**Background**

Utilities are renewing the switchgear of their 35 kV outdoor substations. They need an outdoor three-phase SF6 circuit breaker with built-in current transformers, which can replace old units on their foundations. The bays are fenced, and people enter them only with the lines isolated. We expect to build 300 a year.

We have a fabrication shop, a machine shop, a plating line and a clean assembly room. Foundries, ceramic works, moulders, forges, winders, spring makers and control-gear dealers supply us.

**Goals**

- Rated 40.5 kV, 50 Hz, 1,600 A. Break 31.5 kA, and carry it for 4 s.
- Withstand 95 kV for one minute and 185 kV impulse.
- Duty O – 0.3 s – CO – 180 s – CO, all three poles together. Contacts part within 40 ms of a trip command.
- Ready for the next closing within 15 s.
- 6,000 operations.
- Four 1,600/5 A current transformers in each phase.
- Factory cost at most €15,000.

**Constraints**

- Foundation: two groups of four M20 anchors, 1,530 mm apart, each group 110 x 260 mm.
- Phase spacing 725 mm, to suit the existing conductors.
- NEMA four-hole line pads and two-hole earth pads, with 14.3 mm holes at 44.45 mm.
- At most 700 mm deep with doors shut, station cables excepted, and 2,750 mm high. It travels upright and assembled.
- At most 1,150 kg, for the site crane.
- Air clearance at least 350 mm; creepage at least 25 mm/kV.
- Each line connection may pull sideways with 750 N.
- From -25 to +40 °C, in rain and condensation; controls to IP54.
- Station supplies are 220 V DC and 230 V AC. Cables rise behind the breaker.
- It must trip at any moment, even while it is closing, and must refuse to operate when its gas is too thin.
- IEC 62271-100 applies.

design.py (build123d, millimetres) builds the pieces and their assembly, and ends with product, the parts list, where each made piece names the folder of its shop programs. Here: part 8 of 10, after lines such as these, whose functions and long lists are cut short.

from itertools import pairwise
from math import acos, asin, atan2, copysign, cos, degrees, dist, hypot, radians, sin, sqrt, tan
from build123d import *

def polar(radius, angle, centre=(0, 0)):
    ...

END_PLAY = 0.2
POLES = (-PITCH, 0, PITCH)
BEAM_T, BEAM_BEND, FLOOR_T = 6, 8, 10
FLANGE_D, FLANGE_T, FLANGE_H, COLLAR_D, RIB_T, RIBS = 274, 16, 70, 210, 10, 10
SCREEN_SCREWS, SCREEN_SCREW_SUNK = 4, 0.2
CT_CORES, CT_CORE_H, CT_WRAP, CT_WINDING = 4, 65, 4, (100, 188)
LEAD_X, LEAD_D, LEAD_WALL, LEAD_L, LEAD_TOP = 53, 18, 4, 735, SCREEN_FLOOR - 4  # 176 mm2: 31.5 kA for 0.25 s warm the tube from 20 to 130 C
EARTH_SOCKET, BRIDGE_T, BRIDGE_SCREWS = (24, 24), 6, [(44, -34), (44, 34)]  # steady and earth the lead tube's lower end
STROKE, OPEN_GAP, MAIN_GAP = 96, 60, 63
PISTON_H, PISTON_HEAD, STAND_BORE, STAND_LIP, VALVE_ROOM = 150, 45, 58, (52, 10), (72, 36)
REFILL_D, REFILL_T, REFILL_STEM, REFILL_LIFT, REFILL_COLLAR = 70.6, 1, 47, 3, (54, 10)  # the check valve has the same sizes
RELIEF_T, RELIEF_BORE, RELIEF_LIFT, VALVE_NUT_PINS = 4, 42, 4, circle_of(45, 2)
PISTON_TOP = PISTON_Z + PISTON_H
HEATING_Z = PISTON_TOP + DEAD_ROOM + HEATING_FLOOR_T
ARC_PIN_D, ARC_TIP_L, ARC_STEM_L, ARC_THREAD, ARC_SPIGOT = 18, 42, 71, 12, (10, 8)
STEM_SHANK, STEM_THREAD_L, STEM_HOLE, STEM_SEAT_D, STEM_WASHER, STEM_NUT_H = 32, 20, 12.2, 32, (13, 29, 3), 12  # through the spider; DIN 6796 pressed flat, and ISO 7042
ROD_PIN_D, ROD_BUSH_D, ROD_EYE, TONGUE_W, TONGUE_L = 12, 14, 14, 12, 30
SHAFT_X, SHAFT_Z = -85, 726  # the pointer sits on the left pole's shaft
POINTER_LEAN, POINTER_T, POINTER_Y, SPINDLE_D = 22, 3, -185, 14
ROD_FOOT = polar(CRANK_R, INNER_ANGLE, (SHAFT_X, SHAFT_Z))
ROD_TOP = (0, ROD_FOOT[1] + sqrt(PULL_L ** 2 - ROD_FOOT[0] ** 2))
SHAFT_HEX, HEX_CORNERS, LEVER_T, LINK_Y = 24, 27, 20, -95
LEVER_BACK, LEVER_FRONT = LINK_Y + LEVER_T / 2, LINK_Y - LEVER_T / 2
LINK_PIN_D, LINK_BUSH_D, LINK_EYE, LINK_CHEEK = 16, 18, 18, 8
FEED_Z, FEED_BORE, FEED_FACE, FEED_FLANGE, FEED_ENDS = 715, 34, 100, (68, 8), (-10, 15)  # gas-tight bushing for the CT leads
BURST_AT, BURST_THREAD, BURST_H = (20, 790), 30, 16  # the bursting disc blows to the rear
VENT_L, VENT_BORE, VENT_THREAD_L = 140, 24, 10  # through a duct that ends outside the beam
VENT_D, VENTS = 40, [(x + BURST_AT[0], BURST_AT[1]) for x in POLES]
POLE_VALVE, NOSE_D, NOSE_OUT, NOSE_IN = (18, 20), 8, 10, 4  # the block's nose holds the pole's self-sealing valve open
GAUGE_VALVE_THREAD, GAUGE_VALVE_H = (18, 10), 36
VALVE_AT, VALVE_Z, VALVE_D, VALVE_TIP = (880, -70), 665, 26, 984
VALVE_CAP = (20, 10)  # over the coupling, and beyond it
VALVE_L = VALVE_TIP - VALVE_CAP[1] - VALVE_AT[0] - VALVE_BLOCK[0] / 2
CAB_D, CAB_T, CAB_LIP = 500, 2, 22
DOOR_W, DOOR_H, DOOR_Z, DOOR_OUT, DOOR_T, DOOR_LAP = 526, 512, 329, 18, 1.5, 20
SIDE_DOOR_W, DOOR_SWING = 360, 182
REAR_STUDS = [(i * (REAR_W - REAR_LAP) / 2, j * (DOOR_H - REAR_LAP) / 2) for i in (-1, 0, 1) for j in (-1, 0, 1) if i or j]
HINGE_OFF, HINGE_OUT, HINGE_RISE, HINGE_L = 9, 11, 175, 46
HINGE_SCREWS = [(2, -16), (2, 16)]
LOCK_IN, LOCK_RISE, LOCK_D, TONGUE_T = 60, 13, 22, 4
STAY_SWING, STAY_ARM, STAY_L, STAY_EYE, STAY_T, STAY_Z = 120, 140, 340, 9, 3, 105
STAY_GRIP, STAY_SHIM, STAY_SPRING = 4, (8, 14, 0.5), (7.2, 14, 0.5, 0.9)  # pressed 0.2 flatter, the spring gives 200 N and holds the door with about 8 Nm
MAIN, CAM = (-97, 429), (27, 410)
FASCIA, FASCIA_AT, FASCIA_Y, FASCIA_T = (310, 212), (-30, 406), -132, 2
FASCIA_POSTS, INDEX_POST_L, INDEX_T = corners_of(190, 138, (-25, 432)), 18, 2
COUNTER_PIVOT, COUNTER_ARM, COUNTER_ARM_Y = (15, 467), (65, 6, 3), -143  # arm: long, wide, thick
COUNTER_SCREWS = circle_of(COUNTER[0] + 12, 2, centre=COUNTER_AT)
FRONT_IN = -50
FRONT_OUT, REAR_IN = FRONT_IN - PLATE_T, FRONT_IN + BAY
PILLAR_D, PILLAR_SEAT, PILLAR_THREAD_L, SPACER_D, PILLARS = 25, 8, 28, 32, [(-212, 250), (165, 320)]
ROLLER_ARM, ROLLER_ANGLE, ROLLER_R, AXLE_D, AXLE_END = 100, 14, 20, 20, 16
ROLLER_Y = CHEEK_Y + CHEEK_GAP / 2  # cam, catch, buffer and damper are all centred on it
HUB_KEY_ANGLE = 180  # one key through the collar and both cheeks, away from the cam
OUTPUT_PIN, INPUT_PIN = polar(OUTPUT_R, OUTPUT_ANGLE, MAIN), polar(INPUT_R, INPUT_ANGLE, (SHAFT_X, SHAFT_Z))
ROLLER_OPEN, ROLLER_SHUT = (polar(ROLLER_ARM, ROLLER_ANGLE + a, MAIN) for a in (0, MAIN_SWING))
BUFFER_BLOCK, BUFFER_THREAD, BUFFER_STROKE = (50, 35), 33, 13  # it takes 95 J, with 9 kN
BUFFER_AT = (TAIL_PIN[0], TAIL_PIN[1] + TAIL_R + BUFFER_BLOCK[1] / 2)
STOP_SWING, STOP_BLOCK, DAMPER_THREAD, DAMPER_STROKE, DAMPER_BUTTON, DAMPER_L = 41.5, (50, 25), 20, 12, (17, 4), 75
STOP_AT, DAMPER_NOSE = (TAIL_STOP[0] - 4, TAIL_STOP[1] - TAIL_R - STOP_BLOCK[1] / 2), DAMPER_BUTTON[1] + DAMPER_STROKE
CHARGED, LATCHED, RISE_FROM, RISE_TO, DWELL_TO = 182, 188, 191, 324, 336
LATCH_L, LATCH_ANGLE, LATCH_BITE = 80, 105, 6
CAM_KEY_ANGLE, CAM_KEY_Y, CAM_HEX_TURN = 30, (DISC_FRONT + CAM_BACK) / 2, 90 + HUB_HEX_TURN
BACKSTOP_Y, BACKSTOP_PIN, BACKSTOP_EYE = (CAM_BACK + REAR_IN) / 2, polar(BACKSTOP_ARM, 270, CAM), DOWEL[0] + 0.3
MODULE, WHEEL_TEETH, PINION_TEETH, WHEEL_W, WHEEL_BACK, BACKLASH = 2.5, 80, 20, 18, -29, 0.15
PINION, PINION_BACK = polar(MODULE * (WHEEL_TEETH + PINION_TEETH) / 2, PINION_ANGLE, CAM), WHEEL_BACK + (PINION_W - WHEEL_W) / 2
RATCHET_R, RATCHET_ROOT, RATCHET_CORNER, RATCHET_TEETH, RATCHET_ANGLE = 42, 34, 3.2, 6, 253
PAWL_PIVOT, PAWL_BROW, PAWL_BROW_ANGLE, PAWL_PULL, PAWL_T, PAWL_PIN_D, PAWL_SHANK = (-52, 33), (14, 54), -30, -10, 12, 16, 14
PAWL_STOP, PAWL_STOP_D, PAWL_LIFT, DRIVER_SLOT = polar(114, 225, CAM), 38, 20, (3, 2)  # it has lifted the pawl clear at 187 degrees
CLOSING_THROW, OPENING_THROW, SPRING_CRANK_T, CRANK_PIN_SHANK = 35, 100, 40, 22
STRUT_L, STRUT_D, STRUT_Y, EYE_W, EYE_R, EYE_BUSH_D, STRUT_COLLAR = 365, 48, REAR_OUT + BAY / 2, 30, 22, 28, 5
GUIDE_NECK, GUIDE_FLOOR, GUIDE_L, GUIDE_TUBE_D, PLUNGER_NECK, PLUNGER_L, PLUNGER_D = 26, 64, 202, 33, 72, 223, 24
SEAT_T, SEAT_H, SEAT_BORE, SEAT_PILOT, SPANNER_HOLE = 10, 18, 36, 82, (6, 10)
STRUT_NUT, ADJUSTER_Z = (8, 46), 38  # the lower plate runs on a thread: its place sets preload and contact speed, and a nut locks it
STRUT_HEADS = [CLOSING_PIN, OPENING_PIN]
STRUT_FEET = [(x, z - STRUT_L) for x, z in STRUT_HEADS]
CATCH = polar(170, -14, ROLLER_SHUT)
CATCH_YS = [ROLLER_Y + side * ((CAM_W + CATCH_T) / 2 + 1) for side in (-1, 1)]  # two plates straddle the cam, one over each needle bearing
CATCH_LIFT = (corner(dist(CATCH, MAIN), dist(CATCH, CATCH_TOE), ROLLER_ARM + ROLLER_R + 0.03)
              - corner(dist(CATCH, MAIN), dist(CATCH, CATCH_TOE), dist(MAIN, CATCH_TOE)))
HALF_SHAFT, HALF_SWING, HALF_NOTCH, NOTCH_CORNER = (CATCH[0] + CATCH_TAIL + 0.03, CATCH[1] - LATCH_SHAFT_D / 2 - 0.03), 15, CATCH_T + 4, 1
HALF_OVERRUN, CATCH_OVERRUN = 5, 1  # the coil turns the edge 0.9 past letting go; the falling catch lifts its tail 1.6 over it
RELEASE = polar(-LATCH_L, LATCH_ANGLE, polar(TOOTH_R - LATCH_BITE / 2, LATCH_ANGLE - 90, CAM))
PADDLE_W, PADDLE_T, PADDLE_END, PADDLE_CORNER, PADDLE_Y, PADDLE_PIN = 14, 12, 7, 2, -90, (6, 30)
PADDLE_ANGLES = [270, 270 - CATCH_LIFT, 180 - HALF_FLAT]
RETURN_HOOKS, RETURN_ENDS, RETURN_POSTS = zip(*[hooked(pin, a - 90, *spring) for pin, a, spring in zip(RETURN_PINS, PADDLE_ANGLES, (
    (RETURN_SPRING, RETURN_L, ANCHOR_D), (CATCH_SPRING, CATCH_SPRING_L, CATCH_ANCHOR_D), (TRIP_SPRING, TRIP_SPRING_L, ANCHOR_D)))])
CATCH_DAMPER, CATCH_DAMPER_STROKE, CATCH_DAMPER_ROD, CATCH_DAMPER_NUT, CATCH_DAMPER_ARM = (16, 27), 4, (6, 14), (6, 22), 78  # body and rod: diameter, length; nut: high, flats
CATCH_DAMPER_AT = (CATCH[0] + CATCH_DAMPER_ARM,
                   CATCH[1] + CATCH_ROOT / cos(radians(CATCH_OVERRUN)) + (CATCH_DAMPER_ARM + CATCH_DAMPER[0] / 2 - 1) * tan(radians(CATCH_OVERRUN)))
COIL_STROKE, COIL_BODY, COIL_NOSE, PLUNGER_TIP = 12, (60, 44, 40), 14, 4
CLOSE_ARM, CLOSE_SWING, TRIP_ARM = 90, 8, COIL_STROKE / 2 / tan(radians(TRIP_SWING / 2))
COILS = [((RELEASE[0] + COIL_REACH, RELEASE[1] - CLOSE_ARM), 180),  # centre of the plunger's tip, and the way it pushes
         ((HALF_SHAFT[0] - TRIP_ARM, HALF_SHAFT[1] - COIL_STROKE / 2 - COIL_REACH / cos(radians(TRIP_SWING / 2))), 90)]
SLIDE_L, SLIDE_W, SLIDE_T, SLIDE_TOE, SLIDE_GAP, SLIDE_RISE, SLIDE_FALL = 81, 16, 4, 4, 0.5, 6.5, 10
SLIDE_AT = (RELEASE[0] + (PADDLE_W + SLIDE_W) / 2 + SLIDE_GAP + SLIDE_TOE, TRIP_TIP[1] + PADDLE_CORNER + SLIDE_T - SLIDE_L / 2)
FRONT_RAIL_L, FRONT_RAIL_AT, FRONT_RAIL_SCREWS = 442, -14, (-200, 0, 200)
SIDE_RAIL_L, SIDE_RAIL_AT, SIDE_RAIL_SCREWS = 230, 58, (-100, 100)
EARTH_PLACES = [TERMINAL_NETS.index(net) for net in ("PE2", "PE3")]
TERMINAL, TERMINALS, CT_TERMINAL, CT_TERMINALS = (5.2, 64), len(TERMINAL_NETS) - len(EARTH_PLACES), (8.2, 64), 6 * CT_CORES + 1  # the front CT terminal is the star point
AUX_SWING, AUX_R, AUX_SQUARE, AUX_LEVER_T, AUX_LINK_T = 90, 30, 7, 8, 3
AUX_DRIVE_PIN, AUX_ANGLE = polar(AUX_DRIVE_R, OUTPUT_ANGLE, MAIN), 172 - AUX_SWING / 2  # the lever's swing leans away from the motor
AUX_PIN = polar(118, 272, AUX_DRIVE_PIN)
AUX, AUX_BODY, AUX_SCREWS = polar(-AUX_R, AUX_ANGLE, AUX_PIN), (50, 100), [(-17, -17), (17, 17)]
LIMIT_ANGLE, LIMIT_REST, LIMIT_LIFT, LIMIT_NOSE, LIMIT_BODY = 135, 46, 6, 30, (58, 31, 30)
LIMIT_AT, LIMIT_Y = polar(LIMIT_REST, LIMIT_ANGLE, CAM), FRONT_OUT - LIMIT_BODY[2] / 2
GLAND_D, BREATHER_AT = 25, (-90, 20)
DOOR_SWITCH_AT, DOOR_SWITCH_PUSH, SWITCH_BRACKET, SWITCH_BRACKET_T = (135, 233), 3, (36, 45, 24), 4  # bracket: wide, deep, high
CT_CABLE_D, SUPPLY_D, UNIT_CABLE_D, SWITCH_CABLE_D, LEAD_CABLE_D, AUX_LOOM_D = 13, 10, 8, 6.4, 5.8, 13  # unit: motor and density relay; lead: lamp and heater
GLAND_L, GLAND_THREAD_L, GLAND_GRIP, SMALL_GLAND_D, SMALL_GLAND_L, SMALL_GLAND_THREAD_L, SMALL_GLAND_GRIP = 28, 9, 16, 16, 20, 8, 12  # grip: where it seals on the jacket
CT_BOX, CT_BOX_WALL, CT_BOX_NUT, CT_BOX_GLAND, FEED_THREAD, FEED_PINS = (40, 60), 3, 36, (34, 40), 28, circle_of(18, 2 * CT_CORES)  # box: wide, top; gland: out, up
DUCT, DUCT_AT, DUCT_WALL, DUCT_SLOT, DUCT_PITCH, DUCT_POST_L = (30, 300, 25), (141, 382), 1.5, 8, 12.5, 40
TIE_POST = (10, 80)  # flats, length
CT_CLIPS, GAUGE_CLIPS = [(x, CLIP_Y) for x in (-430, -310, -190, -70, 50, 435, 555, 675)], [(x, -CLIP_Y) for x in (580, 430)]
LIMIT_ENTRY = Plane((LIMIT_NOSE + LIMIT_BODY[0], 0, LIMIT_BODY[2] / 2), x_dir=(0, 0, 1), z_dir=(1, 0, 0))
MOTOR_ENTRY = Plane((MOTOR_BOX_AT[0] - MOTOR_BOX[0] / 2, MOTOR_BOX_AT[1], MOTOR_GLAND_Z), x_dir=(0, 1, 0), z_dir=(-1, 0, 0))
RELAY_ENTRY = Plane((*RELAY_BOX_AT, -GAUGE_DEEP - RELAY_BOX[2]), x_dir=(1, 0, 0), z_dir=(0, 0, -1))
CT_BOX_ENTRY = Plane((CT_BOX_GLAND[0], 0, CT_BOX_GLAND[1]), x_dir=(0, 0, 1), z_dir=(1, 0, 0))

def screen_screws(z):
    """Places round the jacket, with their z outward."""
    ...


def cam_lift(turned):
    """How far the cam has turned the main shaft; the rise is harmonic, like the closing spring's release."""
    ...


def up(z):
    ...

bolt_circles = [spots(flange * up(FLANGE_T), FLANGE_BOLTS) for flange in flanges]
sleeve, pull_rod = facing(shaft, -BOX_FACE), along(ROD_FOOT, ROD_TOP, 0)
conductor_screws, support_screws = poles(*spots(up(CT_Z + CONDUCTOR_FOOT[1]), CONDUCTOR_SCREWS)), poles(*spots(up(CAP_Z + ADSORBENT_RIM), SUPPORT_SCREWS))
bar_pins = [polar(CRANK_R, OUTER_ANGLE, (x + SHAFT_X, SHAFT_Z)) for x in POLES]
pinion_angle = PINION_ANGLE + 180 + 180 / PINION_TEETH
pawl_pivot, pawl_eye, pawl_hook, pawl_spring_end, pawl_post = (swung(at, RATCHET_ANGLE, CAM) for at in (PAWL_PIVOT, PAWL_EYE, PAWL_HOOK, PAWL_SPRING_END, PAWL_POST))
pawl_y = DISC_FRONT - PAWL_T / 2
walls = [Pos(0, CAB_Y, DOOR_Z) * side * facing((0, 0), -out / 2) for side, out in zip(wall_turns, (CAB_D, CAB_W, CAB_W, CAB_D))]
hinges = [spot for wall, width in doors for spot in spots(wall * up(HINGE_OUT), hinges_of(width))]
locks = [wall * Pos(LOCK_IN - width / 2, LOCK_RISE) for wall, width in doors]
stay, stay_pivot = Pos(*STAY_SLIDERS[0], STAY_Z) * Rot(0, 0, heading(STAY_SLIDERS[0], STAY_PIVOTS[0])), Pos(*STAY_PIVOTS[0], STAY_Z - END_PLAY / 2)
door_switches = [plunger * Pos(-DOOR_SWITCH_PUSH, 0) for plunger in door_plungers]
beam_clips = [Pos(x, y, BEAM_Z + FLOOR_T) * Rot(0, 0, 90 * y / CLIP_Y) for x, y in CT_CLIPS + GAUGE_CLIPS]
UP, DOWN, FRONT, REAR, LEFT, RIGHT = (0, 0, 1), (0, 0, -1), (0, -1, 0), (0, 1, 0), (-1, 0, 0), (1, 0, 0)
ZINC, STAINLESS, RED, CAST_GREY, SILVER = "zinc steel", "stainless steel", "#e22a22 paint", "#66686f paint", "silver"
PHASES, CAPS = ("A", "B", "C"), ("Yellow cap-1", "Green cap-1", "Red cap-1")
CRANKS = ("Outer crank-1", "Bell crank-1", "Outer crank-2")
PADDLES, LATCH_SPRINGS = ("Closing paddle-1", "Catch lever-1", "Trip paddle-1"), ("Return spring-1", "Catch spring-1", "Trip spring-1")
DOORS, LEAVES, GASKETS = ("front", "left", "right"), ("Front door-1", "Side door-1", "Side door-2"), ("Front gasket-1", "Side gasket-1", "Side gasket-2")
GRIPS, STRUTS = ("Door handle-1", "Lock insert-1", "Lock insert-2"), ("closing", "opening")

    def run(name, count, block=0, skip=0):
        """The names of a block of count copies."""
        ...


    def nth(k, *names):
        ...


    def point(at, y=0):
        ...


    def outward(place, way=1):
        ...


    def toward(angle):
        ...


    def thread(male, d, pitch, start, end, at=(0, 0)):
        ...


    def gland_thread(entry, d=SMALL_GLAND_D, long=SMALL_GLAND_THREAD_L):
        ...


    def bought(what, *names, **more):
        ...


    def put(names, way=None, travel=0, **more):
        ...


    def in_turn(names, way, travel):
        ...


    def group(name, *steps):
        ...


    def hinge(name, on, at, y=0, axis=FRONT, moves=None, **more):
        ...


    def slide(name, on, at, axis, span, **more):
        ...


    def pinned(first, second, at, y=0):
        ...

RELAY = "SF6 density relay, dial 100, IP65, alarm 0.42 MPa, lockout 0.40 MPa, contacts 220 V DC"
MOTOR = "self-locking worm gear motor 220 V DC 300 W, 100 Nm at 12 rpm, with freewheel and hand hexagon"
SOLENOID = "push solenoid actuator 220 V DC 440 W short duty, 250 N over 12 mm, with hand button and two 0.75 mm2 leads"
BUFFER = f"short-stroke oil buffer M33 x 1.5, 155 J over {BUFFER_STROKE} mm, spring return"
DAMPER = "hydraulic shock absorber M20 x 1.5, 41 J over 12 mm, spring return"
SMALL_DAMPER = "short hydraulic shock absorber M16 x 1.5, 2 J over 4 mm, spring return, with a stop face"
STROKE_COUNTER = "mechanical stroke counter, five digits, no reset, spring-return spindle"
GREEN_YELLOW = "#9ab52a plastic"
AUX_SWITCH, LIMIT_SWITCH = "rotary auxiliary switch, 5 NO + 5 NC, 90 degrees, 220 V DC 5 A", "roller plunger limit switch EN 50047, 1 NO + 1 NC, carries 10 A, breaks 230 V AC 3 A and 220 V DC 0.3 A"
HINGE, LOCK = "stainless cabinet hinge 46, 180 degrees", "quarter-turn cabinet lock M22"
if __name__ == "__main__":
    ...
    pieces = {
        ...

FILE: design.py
        **{name: {"bought": f"hexagon spacer M5 x {length}, male and female", "material": "steel", "finish": "zinc steel",
                  "threads": [thread(True, 5, 0.8, 0, -10), thread(False, 5, 0.8, length, length - 12)]}
           for name, length in (("Fascia post", FRONT_OUT - FASCIA_Y), ("Duct post", DUCT_POST_L))},
        **bought(f"hexagon spacer M4 x {INDEX_POST_L}", "Index post", material="steel", finish="zinc steel", threads=[thread(False, 4, 0.7, 0, INDEX_POST_L)]),
        **bought("self-adhesive EPDM sponge strip 13 x 22, cut to length", "Front gasket", "Side gasket", material="foam", finish="black rubber"),
        **bought("H-section glazing rubber for 1.5 mm sheet and 4 mm glass, cut to length", "Window rubber", material="rubber EPDM", finish="black rubber"),
        **bought(f"open grommet {BURST_THREAD} for a {VENT_D} mm hole in {BEAM_T} mm plate", "Vent grommet", material="rubber EPDM", finish="black rubber"),
        **bought(f"push-in plug for a {VENT_BORE} mm bore", "Vent plug", material="rubber EPDM", finish="black rubber"),
        **bought("cold-shrink stress control tube for 42 kV terminations, permittivity 25, 170 long", "Stress sleeve", material="rubber EPDM", finish="black rubber"),
        **bought("PTFE thrust washer 14.2 x 24 x 0.5", "Spindle washer", material="PTFE", finish="light grey plastic"),
        **bought("V-ring VA-25", "Valve seal", material="rubber EPDM", finish="black rubber"),
        **bought(f"V-ring VA-{SPINDLE_D}", "Spindle seal", material="rubber EPDM", finish="black rubber"),
        **bought("brass capillary stop plug for a 10 mm socket", "Pipe plug", material="brass", finish="brass"),
        **bought("adsorbent cartridge, molecular sieve 13X", "Adsorbent", finish=STAINLESS, grams=400),
        **bought("PTFE guide strip 10 x 1.5, cut to length", "Guide band", material="PTFE", finish="white plastic", flexible=True),
        **bought("louvred contact band 18 x 0.3, silver-plated, 2000 A, cut to length", "Sliding contact", material="beryllium copper", finish=SILVER, flexible=True),
        **bought("conical spring washer DIN 6796 M8", "Conical washer", material="spring steel", finish="blackened steel"),
        **bought("conical spring washer DIN 6796 M12", "Stem washer", material="spring steel", finish="blackened steel"),
        **bought("all-metal lock nut ISO 7042 M12", "Stem nut", material="stainless steel 304", finish=STAINLESS, threads=[thread(False, ARC_THREAD, 1.75, 0, STEM_NUT_H)]),
        **bought("disc spring DIN 2093 A 50", "Stack spring", material="spring steel", finish="blackened steel"),
        **{name: {"bought": "PTFE-lined wrapped bush ISO 3547 {} x {} x {}".format(*size), "material": "bronze CuSn12", "finish": "bronze"} for name, size in (
            ("Rod bush", (ROD_PIN_D, ROD_BUSH_D, TONGUE_W)), ("Link bush", (LINK_PIN_D, LINK_BUSH_D, LEVER_T)), ("Eye bush", (PILLAR_D, EYE_BUSH_D, EYE_W)))},
        **bought(f"screw-in contact socket M{EARTH_SOCKET[0]} x 1.5 with louvres, for an {LEAD_D} mm pin", "Earth socket", material="brass", finish=SILVER,
                 threads=[thread(True, EARTH_SOCKET[0], 1.5, 0, 6 - EARTH_SOCKET[1])]),
        **bought("bursting disc 0.9 MPa in a screw-in holder M30 x 1.5, with its seal and a threaded outlet", "Bursting disc", material="stainless steel 304", finish=STAINLESS,
                 threads=[thread(True, BURST_THREAD, 1.5, 0, -16), thread(False, BURST_THREAD, 1.5, BURST_H, BURST_H - VENT_THREAD_L)]),
        **bought("gas-tight flanged bushing with its seal, 8 pins of 10 A and an earth pin; crimp barrels inside, screw clamps outside", "Feed through", finish="aluminium", grams=160,
                 threads=[thread(True, FEED_THREAD, 1.5, FEED_FLANGE[1], FEED_ENDS[1])]),
        **bought(f"angled terminal hood IP65 for the bushing, with lid and swivel nut M{FEED_THREAD} x 1.5", "Secondary box", finish="aluminium", grams=130,
                 threads=[thread(False, FEED_THREAD, 1.5, FEED_FLANGE[1], FEED_ENDS[1] + CT_BOX_WALL), gland_thread(CT_BOX_ENTRY, GLAND_D, GLAND_THREAD_L)]),
        **bought("self-sealing SF6 valve insert M18 x 1.5, with its seals", "Pole valve", finish=STAINLESS, grams=30, threads=[thread(True, POLE_VALVE[0], 1.5, -0.5, -POLE_VALVE[1])]),
        **bought("SF6 gauge isolating valve M18 x 1.5, with test port, 6 mm union and its seal", "Gauge valve", finish=STAINLESS, grams=170,
                 threads=[thread(True, GAUGE_VALVE_THREAD[0], 1.5, 0, -GAUGE_VALVE_THREAD[1])]),
        **bought("self-sealing SF6 filling coupling DN8, with its seal", "Filling valve", finish=STAINLESS, grams=300,
                 threads=[thread(True, 20, 1.5, 0, -12), thread(True, VALVE_D, 1.5, VALVE_L, VALVE_L - VALVE_CAP[0] - 4)]),
        **bought("sealing cap M26 x 1.5 for a DN8 coupling", "Valve cap", material="stainless steel 304", finish=STAINLESS, threads=[thread(False, VALVE_D, 1.5, -VALVE_CAP[0], 0)]),
        **bought(RELAY, "Density relay", finish="#cfe0e6 paint", grams=900, threads=[gland_thread(RELAY_ENTRY)]), **bought(RELAY, "Gauge contacts", finish="black plastic", grams=10),
        **bought(RELAY, "Gauge glass", finish="clear", grams=50),
        **bought(MOTOR, "Motor case", finish="black paint", grams=5600, threads=[gland_thread(MOTOR_ENTRY)]), **bought(MOTOR, "Motor shaft", finish="steel", grams=400),
        **bought(SOLENOID, "Solenoid", finish="black paint", grams=650), **bought(SOLENOID, "Solenoid plunger", finish="steel", grams=70),
        **bought(BUFFER, "Buffer body", finish="blackened steel", grams=450, threads=[thread(True, BUFFER_THREAD, 1.5, 12, 112)]),
        **bought(BUFFER, "Buffer rod", finish="chrome", grams=70),
        **bought("lock nut M36 x 1.5", "Strut nut", material="steel", finish="zinc steel", threads=[thread(False, SEAT_BORE, 1.5, 0, STRUT_NUT[0])]),
        **bought("lock nut M33 x 1.5", "Buffer nut", material="steel", finish="blackened steel", threads=[thread(False, BUFFER_THREAD, 1.5, 0, 7)]),
        **bought(DAMPER, "Damper body", finish="blackened steel", grams=135, threads=[thread(True, DAMPER_THREAD, 1.5, DAMPER_NOSE, DAMPER_NOSE + DAMPER_L)]),
        **bought(DAMPER, "Damper rod", finish="chrome", grams=15),
        **bought("lock nut M20 x 1.5", "Damper nut", material="steel", finish="blackened steel", threads=[thread(False, DAMPER_THREAD, 1.5, 0, 6)]),
        **bought(SMALL_DAMPER, "Catch damper body", finish="blackened steel", grams=25, threads=[thread(True, CATCH_DAMPER[0], 1.5, 0, CATCH_DAMPER[1])]),
        **bought(SMALL_DAMPER, "Catch damper rod", finish="chrome", grams=3),
        **bought("lock nut M16 x 1.5", "Catch damper nut", material="steel", finish="blackened steel", threads=[thread(False, CATCH_DAMPER[0], 1.5, 0, CATCH_DAMPER_NUT[0])]),
        **bought(STROKE_COUNTER, "Counter", finish="dark grey paint", grams=160, threads=[thread(False, 3, 0.5, 0, -8, at) for at in COUNTER_SCREWS]),
        **bought(STROKE_COUNTER, "Counter spindle", finish="steel", grams=14, threads=[thread(False, 3, 0.5, COUNTER_ARM[2] - END_PLAY, -6)]),
        **bought(HINGE, "Hinge base", material="stainless steel 304", finish=STAINLESS, threads=[thread(False, 4, 0.7, -HINGE_OUT, -2, at) for at in HINGE_SCREWS]),
        **bought(HINGE, "Hinge leaf", material="stainless steel 304", finish=STAINLESS),
        **bought(LOCK, "Lock body", material="zinc", finish="chrome", threads=[thread(True, LOCK_D, 1.5, 0, DOOR_OUT)]),
        **bought(LOCK, "Door handle", "Lock insert", material="zinc", finish="chrome", threads=[thread(False, 5, 0.8, END_PLAY - CAB_T - TONGUE_T, 8)]),
        **bought("lock nut M22 x 1.5", "Lock nut", material="steel", finish="zinc steel", threads=[thread(False, LOCK_D, 1.5, 0, 5)]),
        **bought("flat lock cam 52 with square hole 8", "Lock tongue", material="steel", finish="zinc steel"),
        **bought("cable gland M25 x 1.5 IP68 with blanking plug", "Gland", finish="chrome", grams=70, threads=[thread(True, GLAND_D, 1.5, 0, -9)]),
        **bought("breather drain M25 x 1.5 IP66", "Breather", material="brass", finish="chrome", threads=[thread(True, GLAND_D, 1.5, 0, -9)]),
        **bought("toothed lock washer DIN 6798 A 6.4", "Toothed washer", material="stainless steel 304", finish=STAINLESS),
        **bought("cable gland M25 x 1.5 IP68, for 9 to 17 mm", "Supply gland", "CT gland", finish="chrome", grams=65, threads=[thread(True, GLAND_D, 1.5, 0, -GLAND_THREAD_L)]),
        **bought("cable gland M16 x 1.5 IP68, for 4.5 to 10 mm", "Switch gland", "Unit gland", material="PA6", finish="grey plastic",
                 threads=[thread(True, SMALL_GLAND_D, 1.5, 0, -SMALL_GLAND_THREAD_L)]),
        **bought(f"hexagon spacer M6 x {TIE_POST[1]}", "Tie post", material="steel", finish=ZINC, threads=[thread(True, 6, 1, 0, -9)]),
        **bought("gland lock nut M25 x 1.5", "Gland nut", material="brass", finish="chrome", threads=[thread(False, GLAND_D, 1.5, 0, 4)]),
        **bought(f"DIN rail 35 x 7.5, {FRONT_RAIL_L} long", "Front rail", material="steel", finish="zinc steel"),
        **bought(f"DIN rail 35 x 7.5, {SIDE_RAIL_L} long", "Side rail", material="steel", finish="zinc steel"),
        **bought("end clamp for DIN rail", "End clamp", finish="dark grey plastic", grams=9),
        **bought("thermostat 230 V 10 A, clip-on", "Thermostat", finish="light grey plastic", grams=60),
        **bought("miniature circuit breaker, 2 poles, C6, 250 V AC and DC, clip-on", "Miniature breaker", finish="white plastic", grams=240),
        **{name: {"bought": f"contactor, {contacts}, 220 V DC 6 A, coil 220 V DC 2 W, clamps for twin ferrules, clip-on", "finish": "light grey plastic", "grams": 130}
           for name, contacts in (("Contactor", "2 NO"), ("Antipumping relay", "1 NC + 1 NO"), ("Lockout relay", "2 NC"), ("Charge relay", "1 NC + 1 NO"))},
        **bought("selector switch, local and remote, 220 V DC 4 A, clamps for twin ferrules, clip-on", "Selector switch", finish="white plastic", grams=80),
        **bought("control switch, close and trip, spring return, 220 V DC 4 A, clip-on", "Control switch", finish="white plastic", grams=80),
        **bought("terminal block 2.5 mm2, four clamps, 500 V 24 A, clip-on", "Terminal block", finish="grey plastic", grams=13),
        **bought("protective earth terminal block 2.5 mm2, four clamps, clip-on", "Earth terminal", finish=GREEN_YELLOW, grams=17),
        **bought("shorting terminal block 6 mm2, 500 V 41 A, clip-on", "CT terminal block", finish="grey plastic", grams=25),
        **bought(f"insulated plug-in bridge 41 A, {CT_TERMINALS} ways at {CT_TERMINAL[0]}, every second pin", "Star bridge", finish="red plastic", grams=30),
        **bought(AUX_SWITCH, "Auxiliary switch", finish="black plastic", grams=420, threads=[thread(False, 5, 0.8, 0, -14, at) for at in AUX_SCREWS]),
        **bought(AUX_SWITCH, "Auxiliary spindle", finish="steel", grams=50, threads=[thread(False, 4, 0.7, FRONT_IN - LEVER_FRONT - END_PLAY, FRONT_IN - LEVER_FRONT - 12)]),
        **{name: {"bought": f"shoulder screw DIN 923 M5 x {grip}", "material": "stainless steel 304", "finish": STAINLESS, "threads": [thread(True, 5, 0.8, 0, -7)]}
           for name, grip in (("Shoulder screw", AUX_LINK_T), ("Slide screw", SLIDE_T), ("Stay pivot", STAY_T), ("Stay slider", STAY_GRIP))},
        **bought("disc spring DIN 2093 B 14", "Stay spring", material="spring steel", finish="zinc steel", flexible=True),
        **bought("shim ring DIN 988 8 x 14 x 0.5", "Stay shim", material="brass", finish="brass"),
        **bought(LIMIT_SWITCH, "Limit switch", finish="dark grey plastic", grams=80, threads=[gland_thread(LIMIT_ENTRY)]), **bought(LIMIT_SWITCH, "Limit plunger", finish="steel", grams=15),
        **bought("self-limiting PTC cabinet heater 230 V 50 W with thermal fuse and 3 x 0.75 silicone cable", "Heater", finish="aluminium", grams=220),
        **bought("LED cabinet lamp 230 V 5 W, class II, with 2 x 0.75 cable", "Lamp", finish="white plastic", grams=110),
        **bought("slotted wiring duct 30 x 25, 300 long", "Duct", material="PVC", finish="grey plastic"),
        **bought("cover for wiring duct 30, 300 long", "Duct cover", material="PVC", finish="grey plastic"),
        **bought("slotted wiring duct 20 x 60, 450 long", "Rail duct", material="PVC", finish="grey plastic"),
        **bought("cover for wiring duct 20, 450 long", "Rail duct cover", material="PVC", finish="grey plastic"),
        **bought("slotted wiring duct 25 x 40, 200 long", "Wing duct", material="PVC", finish="grey plastic"),
        **bought("cover for wiring duct 25, 200 long", "Wing duct cover", material="PVC", finish="grey plastic"),
        **bought("wire saddle 17 x 37, screw mount", "Wire saddle", material="PA6", finish="white plastic"),
        **bought("nylon cable bushing 40 x 62", "Loom bush", material="PA6", finish="black plastic"),
        **bought(f"slit multiple sealing insert 36, for 3 x {CT_CABLE_D} and 1 x {UNIT_CABLE_D}", "Loom seal", material="rubber EPDM", finish="black rubber"),
        **{name: {"bought": f"cushioned P-clip DIN 3016, {d}", "material": "steel", "finish": ZINC}
           for name, d in (("Loom clip", AUX_LOOM_D), ("Cable clip", CT_CABLE_D), ("Gauge cable clip", UNIT_CABLE_D))},
    }

    bodies = {
        "frame": [],
        "wheel": nth(0, "Charging wheel", "Wheel bush", "Wheel bearing inner"),
        "motor": nth(0, "Motor shaft", "Pinion", "Pinion key"),
        "camshaft": [*nth(0, "Camshaft", "Closing cam", "Latch disc", "Pawl pin", "Pawl anchor", "Closing crank", "Cross pin", "Crank pin", "Cam key", "Cam bearing inner"),
                     "End washer-4", "End bolt-3", "Charge dial-1", "Switch cam-1", *run("Set screw", 2, skip=1), "Return spring-2"],
        "backstop": ["Backstop ring-1", "Sprag cage-1", *run("Backstop bush", 2)],
        "pawl": ["Drive pawl-1", "Hook pin-4"],
        "cam roller": ["Cam roller-1", *run("Needle bearing", 2)],
        "main shaft": [*nth(0, "Main shaft", "Output lever", "Opening crank", "Position dial", "Set screw", "Shoulder screw"), *run("Roller cheek", 2), *run("Cheek axle", 2),
                       "Hub key-1", *run("Main bearing inner", 2), "Cross pin-2", "Cross pin-3", "Crank pin-2", "End washer-5", "End bolt-4", "Link bush-5"],
        "drive rod": ["Drive rod-1", *run("Clevis", 2), *run("Rod lock nut", 2), *run("Link pin", 2, skip=3), *run("Link pin clip", 2, skip=3)],
        "coupling bars": ["Coupling yoke-1", *run("Coupling bar", 2), *run("Yoke lock nut", 2), *run("Clevis", 2, 1), *run("Rod lock nut", 2, 1), *run("Link pin", 3), *run("Link pin clip", 3)],
        "buffer": ["Buffer rod-1"],
        "damper": ["Damper rod-1"],
        "closing latch": nth(0, "Release shaft", "Closing latch", "Latch pin", "Closing paddle", "Paddle pin", "Hook pin"),
        "catch": ["Catch shaft-1", *run("Catch plate", 2), *run("Latch pin", 2, skip=1), "Catch lever-1", *nth(1, "Paddle pin", "Hook pin")],
        "catch damper": ["Catch damper rod-1"],
        "half shaft": ["Half shaft-1", "Trip paddle-1", "Paddle pin-3", "Hook pin-3"],
        "closing coil": ["Solenoid plunger-1"],
        "trip coil": ["Solenoid plunger-2"],
        "aux link": ["Aux link-1"],
        "auxiliary switch": [*nth(0, "Auxiliary spindle", "Aux lever", "Aux lever screw"), "Shoulder screw-2"],
        "limit switch": ["Limit plunger-1"],
        "counter": nth(0, "Counter spindle", "Counter arm", "Counter washer", "Counter arm screw"),
        "interlock": ["Interlock slide-1"],
        "door stay": [*nth(0, "Stay link", "Stay slider", "Stay shim", "Stay spring"), "Stay nut-2"],
        **{f"{name} door switch": [plunger] for name, plunger in zip(DOORS, run("Limit plunger", 3, skip=1))},
    }

    beam_clip_names = run("Cable clip", len(CT_CLIPS)) + run("Gauge cable clip", len(GAUGE_CLIPS))
    terminal_names = run("Terminal block", TERMINALS)
    for k, name in zip(EARTH_PLACES, run("Earth terminal", 2, skip=1)):
        terminal_names.insert(k, name)
    on_front_rail = ["End clamp-1", "Earth terminal-1", "Thermostat-1", "Miniature breaker-1", "Contactor-1", *run("Miniature breaker", 2, skip=1), "Selector switch-1", "Control switch-1",
                     "Antipumping relay-1", "Lockout relay-1", "Charge relay-1", *terminal_names, "End clamp-2"]
    on_side_rail = ["End clamp-3", *run("CT terminal block", CT_TERMINALS), "End clamp-4"]
    # Piston, finger crown and fixed contact are screwed home dry on silvered shoulders, at 250 Nm, and locked by set screws
    # The tulip, at 60 Nm, is held by the stack's disc spring and a set screw; the arcing pin, at 40 Nm, by its conical washer and lock nut
    # Threads that carry no current, in poles, linkage and mechanism, are set with locking compound; pole bases and roof are bedded in sealant
    joins = [
        # MAG fillet welds, galvanised afterwards
        *[[name, "Beam-1", "weld"] for name in ("Beam floor-1", *run("End frame", 2), *run("Weld nut", 12), *run("Eye boss", 4))],
        *[[name, "Beam floor-1", "weld"] for name in (*nth(0, "Hanger pad", "Rod upstand", "Loom upstand"), *run("Leg pad", 2), *run("Weld nut", 4, 3))],
        *[[*nth(k, name, "Leg post"), "weld"] for k in range(2) for name in ("Leg foot", "Leg head", "Earth bracket")],
        *[[plate, "Beam-1", "glue"] for plate in run("Sling plate", 2)],
        ["Position plate-1", "Beam-1", "glue"], *[[grommet, "Beam-1", "snap"] for grommet in run("Vent grommet", 3)],
        *[[*nth(k, "Vent plug", "Vent duct"), "press"] for k in range(3)],
        ["Valve seal-1", "Filling valve-1", "press"], ["Spindle seal-1", "Pointer spindle-1", "press"],  # the V-rings are stretched on
        # 'solder' is silver brazing by torch, and 'crimp' the bite of a compression union
        ["Gas pipe-1", "Valve block-1", "solder"], ["Gas pipe-1", "Port block-3", "solder"], ["Pipe plug-1", "Port block-1", "solder"],
        *[[f"Link pipe-{k + 1}", block, "solder"] for k in range(2) for block in run("Port block", 2, skip=k)], *[[*nth(k, "Port nose", "Port block"), "solder"] for k in range(3)],
        ["Gauge pipe-1", "Gauge valve-1", "crimp"], ["Gauge pipe-1", "Density relay-1", "crimp"],
        *[[cheek, name, "press"] for cheek in run("Roller cheek", 2) for name in ("Main shaft-1", *run("Cheek axle", 2))],
        ["Closing cam-1", "Camshaft-1", "press"], ["Latch disc-1", "Camshaft-1", "press"], ["Pawl pin-1", "Latch disc-1", "press"], ["Pawl anchor-1", "Latch disc-1", "press"],
        ["Wheel bush-1", "Charging wheel-1", "press"], ["Pinion-1", "Motor shaft-1", "press"], *[[cup, "Cam roller-1", "press"] for cup in run("Needle bearing", 2)],
        *[[name, hub, "press"] for hub, *inside in zip(nth(0, "Closing crank", "Opening crank", "Output lever"), nth(0, "Camshaft", "Main shaft", "Main shaft"), run("Cross pin", 3)) for name in inside],
        ["Crank pin-1", "Closing crank-1", "press"], ["Crank pin-2", "Opening crank-1", "press"], ["Link bush-5", "Output lever-1", "press"],
        ["Latch pin-1", "Closing latch-1", "press"], *[[*pair, "press"] for pair in zip(run("Latch pin", 2, skip=1), run("Catch plate", 2))],
        *[[*pair, "press"] for pair in zip(run("Paddle pin", 3), PADDLES)],
        *[[*pair, "press"] for pair in zip(run("Hook pin", 4), (*PADDLES, "Drive pawl-1"))],
        *[[name, "Rear plate-1", "press"] for name in (*run("Latch bush", 2), "Catch bush-1", "Main bearing outer-2", "Cam bearing outer-1", "Dowel-1")],
        *[[name, "Front plate-1", "press"] for name in (*run("Latch bush", 2, 1), "Catch bush-2", *run("Anchor pin", 2), "Catch anchor-1", "Main bearing outer-1", "Wheel bearing outer-1")],
        ["Main bearing inner-1", "Main shaft-1", "press"], ["Main bearing inner-2", "Main shaft-1", "press"], ["Cam bearing inner-1", "Camshaft-1", "press"],
        ["Wheel bearing inner-1", "Charging wheel-1", "press"], *[[bush, "Backstop ring-1", "press"] for bush in run("Backstop bush", 2)],
        ["Sprag cage-1", "Backstop ring-1", "press"],  # only its drag clips press on the race
        *[[pin, "Back hanger-1", "press"] for pin in run("Hanger pin", 2)], ["Loom bush-1", "Top plate-1", "press"], ["Loom seal-1", "Loom bush-1", "press"], ["Duct cover-1", "Duct-1", "snap"],
        *[[*nth(k, "Rail duct cover", "Rail duct"), "snap"] for k in range(2)], ["Wing duct cover-1", "Wing duct-1", "snap"],
        *[["Star bridge-1", name, "press"] for name in run("CT terminal block", CT_TERMINALS)[::2]],
        # TIG, spot and stud welds
        *[[side, name, "weld"] for side in run("Cabinet side", 2) for name in nth(0, "Cabinet front", "Cabinet back", "Cabinet floor")],
        *[[name, "Cabinet floor-1", "weld"] for name in nth(0, "Cabinet front", "Cabinet back")],
        *[[stud, "Cabinet roof-1", "weld"] for stud in run("Roof stud", 6)],
        *[[stud, sheet, "weld"] for stud, sheet in zip(run("Earth stud", 6), (*LEAVES, *3 * ["Cabinet floor-1"]))],
        *[[stud, "Cabinet floor-1", "weld"] for stud in run("Bar stud", 2)], *[[stud, "Cabinet back-1", "weld"] for stud in run("Cover stud", len(REAR_STUDS))],
        *[[bracket, wall, "weld"] for bracket, wall in zip(run("Switch bracket", 3), ("Cabinet front-1", *run("Cabinet side", 2)))],
        # Sprung feet on the rails
        *[[name, "Front rail-1", "clamp"] for name in on_front_rail], *[[name, "Side rail-1", "clamp"] for name in on_side_rail],
    ]

    def cam_at(turned):
        return {"charging": CHARGED, "closing": turned - CHARGED, "main shaft": cam_lift(turned)}

    LIFTED = {"closing coil": COIL_STROKE, **cam_at(RISE_TO)}  # the cam holds the contacts fully in
    joints = [
        # The wheel turns on one way, and is given one charge as its range. 'closing' is the rest of the camshaft's turn, counted from the wheel.
        # The camshaft then runs on by about 50 degrees, and the backstop holds it there for the next charge
        hinge("charging", "frame", CAM, FRONT_IN, REAR, "wheel", range=[0, CHARGED]),
        hinge("motor", "frame", PINION, FRONT_OUT, REAR),
        hinge("closing", "wheel", CAM, WHEEL_BACK, REAR, "camshaft", range=[0, 360 - CHARGED], after={"charging": CHARGED, "closing coil": COIL_STROKE}),
        hinge("backstop", "camshaft", CAM, BACKSTOP_Y),  # the sprags lock it one way
        hinge("pawl", "camshaft", pawl_pivot, pawl_y, range=[0, PAWL_LIFT]),
        hinge("main shaft", "frame", MAIN, range=[0, STOP_SWING]),
        hinge("cam roller", "main shaft", ROLLER_OPEN, ROLLER_Y),
        hinge("drive rod", "main shaft", OUTPUT_PIN, LINK_Y),
        hinge("aux link", "main shaft", AUX_DRIVE_PIN, LEVER_FRONT),
        hinge("auxiliary switch", "frame", AUX, FRONT_IN),
        slide("limit switch", "frame", point(polar(25, LIMIT_ANGLE, LIMIT_AT), LIMIT_Y), toward(LIMIT_ANGLE), [0, LIMIT_LIFT]),
        *[slide(f"{name} door switch", "frame", (switch * Pos(25, 0, LIMIT_BODY[2] / 2)).position, outward(wall), [0, DOOR_SWITCH_PUSH])
          for name, switch, wall in zip(DOORS, door_switches, walls)],
        hinge("counter", "frame", COUNTER_PIVOT, FASCIA_Y, range=[-7, 11]),
        slide("interlock", "frame", point(SLIDE_AT, FRONT_OUT - SLIDE_T / 2), DOWN, [-SLIDE_RISE, SLIDE_FALL]),
        slide("buffer", "frame", point(BUFFER_AT, ROLLER_Y), DOWN, [0, BUFFER_STROKE - 1]),
        slide("damper", "frame", point(STOP_AT, ROLLER_Y), DOWN, [0, DAMPER_STROKE]),
        slide("catch damper", "frame", point(polar(CATCH_DAMPER_STROKE, 90, CATCH_DAMPER_AT), CATCH_YS[1]), UP, [0, CATCH_DAMPER_STROKE]),
        hinge("closing latch", "frame", RELEASE, axis=REAR, range=[0, CLOSE_SWING]),
        hinge("catch", "frame", CATCH, range=[0, CATCH_LIFT + CATCH_OVERRUN], after=LIFTED),
        hinge("half shaft", "frame", HALF_SHAFT, range=[-HALF_OVERRUN - 0.5, HALF_SWING], after={**LIFTED, "catch": CATCH_LIFT}),
        *[slide(name, "frame", point(polar(-COIL_NOSE - 30, way, at), PADDLE_Y), toward(way), [0, COIL_STROKE]) for name, (at, way) in zip(("closing coil", "trip coil"), COILS)],
    ]

    loops = [pinned("drive rod", "pole shaft B", INPUT_PIN, LINK_Y), pinned("aux link", "auxiliary switch", AUX_PIN, LEVER_FRONT),
             pinned("backstop", "frame", BACKSTOP_PIN, BACKSTOP_Y),
             *[pinned("coupling bars", f"pole shaft {PHASES[k]}", bar_pins[k], LINK_Y) for k in (0, 2)]]
    springs = [*[{"copy": name, "from": [body, point(hook, PADDLE_Y)], "to": ["frame", point(end, PADDLE_Y)]}
                 for name, body, hook, end in zip(LATCH_SPRINGS, ("closing latch", "catch", "half shaft"), RETURN_HOOKS, RETURN_ENDS)],
               {"copy": "Return spring-2", "from": ["pawl", point(pawl_hook, pawl_y)], "to": ["camshaft", point(pawl_spring_end, pawl_y)]}]
    order, valves = [], []

    # ---- The poles, each built in the clean room
    CONTACT_STACK = ("Heating floor", "Valve guide", "Stack spring", "Heating sleeve", "Puffer cylinder", "Tulip foot", "Arcing tulip", "Tulip screw", "Arcing hood",
                     "Finger crown", "Nozzle", "Nozzle ring", "Corona shield")
    for k, (x, phase) in enumerate(zip(POLES, PHASES)):
        one = lambda name: f"{name}-{k + 1}"
        pole_shaft, rod, contacts = f"pole shaft {phase}", f"pull rod {phase}", f"contacts {phase}"
        ends, pins, clips, seals = run("Rod end", 2, k), run("Rod pin", 2, k), run("Rod pin clip", 2, k), run("Face seal", 5, k)
        cores, windings, bushes = run("CT core", CT_CORES, k), run("CT winding", CT_CORES, k), [one("Link bush"), *["Link bush-4"] * (phase == "B")]
        dowels, grubs, screen = run("Locating pin", 6, k), run("Lock screw", 3, k), nth(k, "Screen base", "Screen liner", "Screen jacket", "Screen lid", "Lead tube")
        pads = run("Winding pad", 2, k)
        bodies[pole_shaft] = [*nth(k, "Pole shaft", "Inner crank", "Front bearing inner", "Rear bearing inner", "End washer"), CRANKS[k], *bushes, pins[0], clips[0],
                              *([f"End bolt-{k}"] if k else nth(0, "Pointer spindle", "Spindle washer", "Spindle seal", "Pointer", "Pointer screw"))]
        bodies[rod] = [one("Pull rod"), *ends, *run("Rod end pin", 2, k), *run("Rod bush", 2, k)]
        bodies[contacts] = [*nth(k, "Blast rod", "Rod fork", "Rod guide", *CONTACT_STACK), pins[1], clips[1], grubs[1]]
        for valve, piece, on, z, way, lift in (("relief valve", "Relief plate", "frame", PISTON_TOP - RELIEF_T / 2, DOWN, RELIEF_LIFT),
                                               ("refill valve", "Refill valve", f"relief valve {phase}", PISTON_TOP + REFILL_T, UP, REFILL_LIFT),
                                               ("check valve", "Check valve", contacts, HEATING_Z + REFILL_T, UP, REFILL_LIFT)):
            bodies[f"{valve} {phase}"] = [one(piece)]
            valves += [slide(f"{valve} {phase}", on, [x, 0, z], way, [0, lift], holds_by="load")]
        springs += [{"copy": one("Relief spring"), "from": ["frame", [x, 0, PISTON_TOP - VALVE_ROOM[1]]], "to": [f"relief valve {phase}", [x, 0, PISTON_TOP - RELIEF_T]]}]
        joints += [hinge(pole_shaft, "frame", (x + SHAFT_X, SHAFT_Z)), hinge(rod, pole_shaft, (x + ROD_FOOT[0], ROD_FOOT[1])),
                   slide(contacts, "frame", [x, 0, PISTON_TOP], UP, [0, STROKE + 7])]
        loops += [pinned(rod, contacts, (x, ROD_TOP[1]))]
        joins += [
            *[[end, one("Pull rod"), "glue"] for end in ends], [*nth(k, "Arcing tip", "Arcing stem"), "braze"], [*nth(k, "Arcing hood", "Tulip foot"), "snap"],
            [*nth(k, "Arcing tulip", "Tulip foot"), "braze"],  # by induction, on a mandrel that chills the thread so that it stays hard
            [*nth(k, "Housing foot", "Housing sleeve"), "weld"], [*nth(k, "Housing head", "Housing sleeve"), "weld"],  # TIG, gas-tight, dressed flush
            *[[winding, core, "glue"] for winding, core in zip(windings, cores)],  # wound on and varnished
            *[[*pair, "glue"] for pair in pairwise([one("Screen base"), pads[0], *windings, pads[1]])],
            *[[*nth(k, "Screen base", name), "weld"] for name in ("Screen liner", "Lead tube")], [*nth(k, "Screen lid", "Screen jacket"), "weld"],  # TIG, dressed smooth, away from the windings
            *[[one("CT block"), name, "overmould"] for name in screen], [*nth(k, "Stress sleeve", "CT block"), "press"],  # the sleeve shrinks on
            *[[pin, one(name), "press"] for j, name in enumerate(("Lower terminal", "Housing head", "Upper terminal")) for pin in dowels[2 * j:2 * j + 2]],
            [*nth(k, "CT pad", "CT block"), "glue"], [*nth(k, "Conductor foot", "Conductor"), "weld"],
            *[[name, end, "press"] for piece in ("Rod end pin", "Rod bush") for name, end in zip(run(piece, 2, k), ends)], *[[bush, CRANKS[k], "press"] for bush in bushes],
            [*nth(k, "Rear bearing outer", "Crank box"), "press"], [*nth(k, "Rear bearing inner", "Pole shaft"), "press"], [*nth(k, "Front bearing inner", "Pole shaft"), "press"],
        ]
        for j in (2 * k, 2 * k + 1):
            porcelain, sockets, cements = f"Porcelain-{j + 1}", run("Flange", 2, j), run("Cement", 2, j)
            joins += [[cement, name, "glue"] for cement, socket in zip(cements, sockets) for name in (porcelain, socket)]  # a keyed cement joint
            order += [group(f"insulator {j + 1}", put(porcelain), put(sockets[0], DOWN, 90), put(cements[0], in_place="poured"),
                            put(sockets[1], UP, 90), put(cements[1], in_place="poured"))]
        bolts = [run("Flange bolt", RIBS, 3 * k), run("Housing bolt", RIBS, k), run("Flange bolt", RIBS, 3 * k + 1), run("Flange bolt", RIBS, 3 * k + 2)]

        def bolted(joint):
            """Washers and bolts come in from the side, under the sheds."""
            return [put(name, path=[outward(spot, lift), [spot.position.X / 2, spot.position.Y / 2, 0]])
                    for spot, *pair in zip(bolt_circles[joint], run("Flange washer", RIBS, 4 * k + joint), bolts[joint]) for name, lift in zip(pair, (20, 56))]

        order += [
            group(f"rod {phase}", put(one("Pull rod")), put(ends[0], outward(pull_rod, -1), 70), put(ends[1], outward(pull_rod), 70), put(run("Rod end pin", 2, k), FRONT, 40),
                  put(run("Rod bush", 2, k), FRONT, 30), put(one("Inner crank"), LEFT, 60), *in_turn(nth(k, "Rod fork", "Rod guide", "Blast rod"), UP, 60),
                  put(pins, FRONT, 45), put(clips, LEFT, 25)),
            group(f"crank {phase}", put(CRANKS[k]), put(bushes, FRONT, 30)),
            group(f"conductor {phase}", put(one("Conductor")), put(one("Conductor foot"), DOWN, 20)),
            group(f"bridge {phase}", put(one("Earth bridge")), put(one("Earth socket"), UP, 30)),
            group(f"sleeve {phase}", put(one("Seal sleeve")), put(one("Sleeve seal"), REAR, 30), put(run("Shaft seal", 2, k), REAR, 30)),
            group(f"screen foot {phase}", put(one("Screen base")), put(one("Lead tube"), DOWN, 50), put(one("Screen liner"), UP, 30)),
            group(f"screen bell {phase}", put(one("Screen jacket")), put(one("Screen lid"), UP, 30)),
            group(f"transformers {phase}", put(f"@screen foot {phase}"), put(pads[0], UP, 340),
                  *[step for core, winding in zip(cores, windings) for step in (group(core, put(core), put(winding, in_place="wound")), put(f"@{core}", UP, 340))],
                  *in_turn([pads[1], f"@screen bell {phase}"], UP, 340),
                  *[put(screw, outward(place), 30) for screw, place in zip(run("Screen screw", SCREEN_SCREWS, k), screen_screws(0))],
                  put(one("CT block"), in_place="poured"), put(one("Stress sleeve"), DOWN, 600)),
            group(f"tulip {phase}", put(one("Tulip foot")), put(one("Arcing tulip"), UP, 20)),
            group(f"housing {phase}", put(one("Housing sleeve")), put(one("Housing foot"), DOWN, 30), put(one("Housing head"), UP, 30), put(dowels[2:4], UP, 30)),
            group(f"piston {phase}", put(one("Piston")), *in_turn(nth(k, "Guide bush", "Relief spring", "Relief plate", "Refill valve", "Valve nut"), UP, 70),
                  put(one("Sliding contact"), in_place="wound"), put(one("Guide band"), in_place="wound")),
            group(f"arcing pin {phase}", put(one("Arcing stem")), put(one("Arcing tip"), DOWN, 20)),
            group(f"fixed contacts {phase}", put(one("Contact support")), put(f"@arcing pin {phase}", DOWN, 60), *in_turn(nth(k, "Stem washer", "Stem nut"), UP, 70),
                  put(one("Fixed contact"), DOWN, 130), put(grubs[2], LEFT, 40),
                  put(one("Upper terminal"), UP, 30), put(one("Adsorbent"), UP, 80), put(run("Conical washer", 6, k, len(conductor_screws)), UP, 20),
                  put(run("Support screw", 6, k), UP, 45), put([seals[3], *dowels[4:]], DOWN, 260)),
            group(f"pole {phase}", put(one("Crank box")), put(nth(k, "Rear bearing inner", "Rear bearing outer"), FRONT, 220), put(nth(k, "Bursting disc", "Pole valve"), REAR, 140),
                  put(f"@rod {phase}", path=[[46, 0, 0], [0, 0, 260]]), put(f"@sleeve {phase}", FRONT, 150), put(one("Pole shaft"), FRONT, 220),
                  put(nth(k, "Front bearing inner", "Front bearing outer"), FRONT, 120), put(one("Bearing retainer"), FRONT, 110), put(run("Sleeve screw", 4, k), FRONT, 130),
                  put(f"@bridge {phase}", UP, 1280), put(run("Bridge screw", 2, k), UP, 1280), put(seals[0], UP, 1280), put(f"@insulator {2 * k + 1}", UP, 1280), *bolted(0),
                  *in_turn([seals[1], *nth(k, "Lower terminal", "Housing seal"), f"@conductor {phase}"], UP, 700),
                  put(run("Conical washer", 5, k), UP, 680), put(run("Conductor screw", 5, k), UP, 680),
                  put(dowels[:2], UP, 680), put(f"@transformers {phase}", UP, 1380), put(one("Feed through"), RIGHT, 100), put(run("Feed screw", 4, k), RIGHT, 100),
                  *in_turn([*nth(k, "CT pad", "Centring disc"), f"@piston {phase}"], UP, 300), put(grubs[0], LEFT, 140),
                  put(f"@housing {phase}", UP, 700), *bolted(1),
                  *in_turn([*nth(k, "Heating floor", "Check valve", "Valve guide", "Stack spring", "Heating sleeve", "Puffer cylinder"), f"@tulip {phase}"], UP, 260),
                  put(one("Tulip screw"), LEFT, 140), *in_turn(nth(k, "Arcing hood", "Finger crown"), UP, 260),
                  put(grubs[1], LEFT, 140), *in_turn(nth(k, "Nozzle", "Nozzle ring", "Corona shield"), UP, 260),
                  put(seals[2], UP, 390), put(f"@insulator {2 * k + 2}", UP, 390), *bolted(2), put(f"@fixed contacts {phase}", UP, 260), *bolted(3),
                  put(seals[4], UP, 30), put(CAPS[k], UP, 30), put(run("Cap screw", RIBS, k), UP, 80)),
        ]
    joints += [hinge("coupling bars", "pole shaft B", bar_pins[1], LINK_Y), *valves]

    # ---- The two spring struts, each held compressed in a fixture until it is on its pins
    for k, (name, crank, foot, head, stroke) in enumerate(zip(STRUTS, ("camshaft", "main shaft"), STRUT_FEET, STRUT_HEADS, (2 * CLOSING_THROW, 72))):
        guide, plunger, spring = f"{name} guide", f"{name} plunger", f"{name.title()} spring-1"
        bodies[guide], bodies[plunger] = nth(k, "Strut guide", "Eye bush", "Strut nut", "Adjusting plate"), [*nth(k, "Strut plunger", "Strut plate"), f"Eye bush-{k + 3}"]
        joints += [hinge(guide, "frame", foot, STRUT_Y), slide(plunger, guide, point(polar(GUIDE_L - 30, 90, foot), STRUT_Y), DOWN, [0, stroke])]
        loops += [pinned(plunger, crank, head, STRUT_Y)]
        springs += [{"copy": spring, "from": [guide, point(polar(ADJUSTER_Z + SEAT_T, 90, foot), STRUT_Y)], "to": [plunger, point(polar(PLUNGER_NECK + SEAT_T, 270, head), STRUT_Y)]}]
        joins += [[*bodies[guide][:2], "press"], *[[piece, bodies[plunger][0], "press"] for piece in bodies[plunger][1:]]]
        order += [group(plunger, put(bodies[plunger][0]), put(bodies[plunger][2], FRONT, 40), put(bodies[plunger][1], DOWN, 190)),
                  group(f"{name} strut", put(bodies[guide][0]), put(bodies[guide][1], FRONT, 40), *in_turn([*bodies[guide][2:], spring, f"@{plunger}"], UP, 190))]

    # ---- The doors
    for k, (name, wall) in enumerate(zip(DOORS, walls)):
        door, lock, out, inward = f"{name} door", f"{name} lock", outward(wall), outward(wall, -1)
        leaves, glazing = run("Hinge leaf", 2, k), [] if k else ["Window rubber-1", "Window pane-1"]
        stay_steps = [] if k else [*in_turn(nth(0, "Stay lug", "Stay link"), inward, 40),
                                     *[put(name, path=[[0, 0, lift], [0, 40, 0]]) for name, lift in (("Stay pivot-1", 15), ("Stay nut-1", -10))]]
        bodies[door], bodies[lock] = [LEAVES[k], GASKETS[k], *leaves, *nth(k, "Lock body", "Lock nut", "Earth stud", "Toothed washer", "Earth nut"), *glazing], [GRIPS[k], *nth(k, "Lock tongue", "Tongue screw")]
        joints += [{"name": door, "type": "hinge", "on": "frame", "moves": door, "at": hinges[2 * k].position, "axis": UP, "after": {lock: 90},
                    **({"range": [0, DOOR_SWING], "holds_by": "hand"} if k else {"range": [0, STAY_SWING], "holds_by": ["Stay shim-1", "Stay rail-1"]})},
                   {"name": lock, "type": "hinge", "on": door, "moves": lock, "at": (locks[k] * up(10)).position, "axis": out, "range": [0, 90],
                    "holds_by": [GRIPS[k], f"Lock body-{k + 1}"]}]
        joins += [[GASKETS[k], LEAVES[k], "glue"], *[[leaf, LEAVES[k], "weld"] for leaf in leaves]]
        order += [group(door, put(LEAVES[k]), *[put(pair, list(wall.x_axis.direction), 30) for pair in zip(leaves, run("Hinge base", 2, k))],
                        *stay_steps, *in_turn([f"Earth stud-{k + 1}", GASKETS[k]], inward, 60), *in_turn(glazing, out, 30), put([f"Lock body-{k + 1}", GRIPS[k]], out, 40),
                        *in_turn(nth(k, "Lock nut", "Lock tongue", "Tongue screw"), inward, 40))]
    bodies["front door"] += nth(0, "Stay lug", "Stay pivot", "Stay nut")
    joints += [{"name": "door stay", "type": "hinge", "on": "front door", "moves": "door stay", "at": stay_pivot.position, "axis": UP}]
    loops += [{"type": "slot", "between": ["frame", "door stay"], "at": stay.position, "axis": UP, "along": RIGHT}]
    joins += [["Stay lug-1", "Front door-1", "weld"], ["Stay rail-1", "Cabinet front-1", "weld"]]

    order += [
        # ---- The mechanism, on the bench
        group("cam roller", put("Cam roller-1"), put("Needle bearing-1", REAR, 30), put("Needle bearing-2", FRONT, 30)),
        group("main shaft", put("Main shaft-1"), put("Hub key-1", toward(ROLLER_ANGLE + HUB_KEY_ANGLE), 20), put("Roller cheek-1", FRONT, 180), put(run("Cheek axle", 2), REAR, 140),
              *in_turn(["@cam roller", "Roller cheek-2"], REAR, 140)),
        *[group(lever, put(lever), put(spring, toward(pull), 20), put(pin, FRONT, 20)) for lever, spring, pull, pin in zip(
            (*PADDLES, "Drive pawl-1"), (*LATCH_SPRINGS, "Return spring-2"), (*[a - 90 for a in PADDLE_ANGLES], RATCHET_ANGLE + PAWL_PULL), run("Hook pin", 4))],
        group("backstop", put("Backstop ring-1"), *in_turn(["Backstop bush-2", "Sprag cage-1", "Backstop bush-1"], FRONT, 40)),
        group("camshaft", put("Camshaft-1"), put("Cam key-1", toward(CAM_KEY_ANGLE), 20), put("Closing cam-1", REAR, 140),
              *in_turn(["Latch disc-1", "Pawl anchor-1", "@Drive pawl-1", "Pawl pin-1"], FRONT, 170)),
        group("closing latch", put("Release shaft-1"), put("Closing latch-1", FRONT, 120), put("Latch pin-1", toward(LATCH_ANGLE + 90), 50)),
        group("catch", put("Catch shaft-1"), *in_turn(run("Catch plate", 2), REAR, 90), put(run("Latch pin", 2, skip=1), toward(90 - CATCH_LIFT), 50), put("Half shaft-1", RIGHT, 30)),
        group("catch damper", put("Damper bracket-1"), put(nth(0, "Catch damper body", "Catch damper rod"), UP, 50), put("Catch damper nut-1", DOWN, 20), put("Catch damper nut-2", UP, 40)),
        group("motor", put(["Motor case-1", "Motor shaft-1"]), put("Pinion key-1", toward(pinion_angle), 80), put("Pinion-1", REAR, 40), put("Unit gland-1", LEFT, 60)),
        group("buffer", put("Buffer block-1"), put(["Buffer body-1", "Buffer rod-1"], UP, 60), put("Buffer nut-1", UP, 90)),
        group("damper", put("Stop block-1"), put(["Damper body-1", "Damper rod-1"], DOWN, 60), put("Damper nut-1", DOWN, 70)),
        group("front plate", put("Front plate-1"), put(["Main bearing inner-1", "Main bearing outer-1"], REAR, 30), put(["Wheel bearing inner-1", "Wheel bearing outer-1"], REAR, 30),
              put([*run("Latch bush", 2, 1), "Catch bush-2"], REAR, 30), put("Charging wheel-1", REAR, 40), put("Wheel bush-1", REAR, 70), put("Pawl stop-1", REAR, 70),
              put([*run("Anchor pin", 2), "Catch anchor-1"], FRONT, 30), put(["Auxiliary switch-1", "Auxiliary spindle-1"], REAR, 80), put(run("Auxiliary switch screw", 2), FRONT, 70),
              put([*run("Loom clip", 3), *run("Tie post", 3)], REAR, 110), put(run("Clip bolt", 3, skip=len(beam_clips)), REAR, 110)),
        group("control gear", put("Gear plate-1"), put("Front rail-1", FRONT, 20), put(run("Rail screw", 3), FRONT, 20), put("Side rail-1", RIGHT, 20), put(run("Rail screw", 2, skip=3), RIGHT, 20),
              *in_turn(on_front_rail, RIGHT, FRONT_RAIL_L + 40), *in_turn(on_side_rail, REAR, SIDE_RAIL_L + 20),
              put("Star bridge-1", RIGHT, 20), put("Wing duct-1", RIGHT, 60), put(run("Rail duct screw", 2, 3), RIGHT, 60),
              put(run("Rail duct", 2), FRONT, 90), put(run("Rail duct screw", 6), FRONT, 90)),
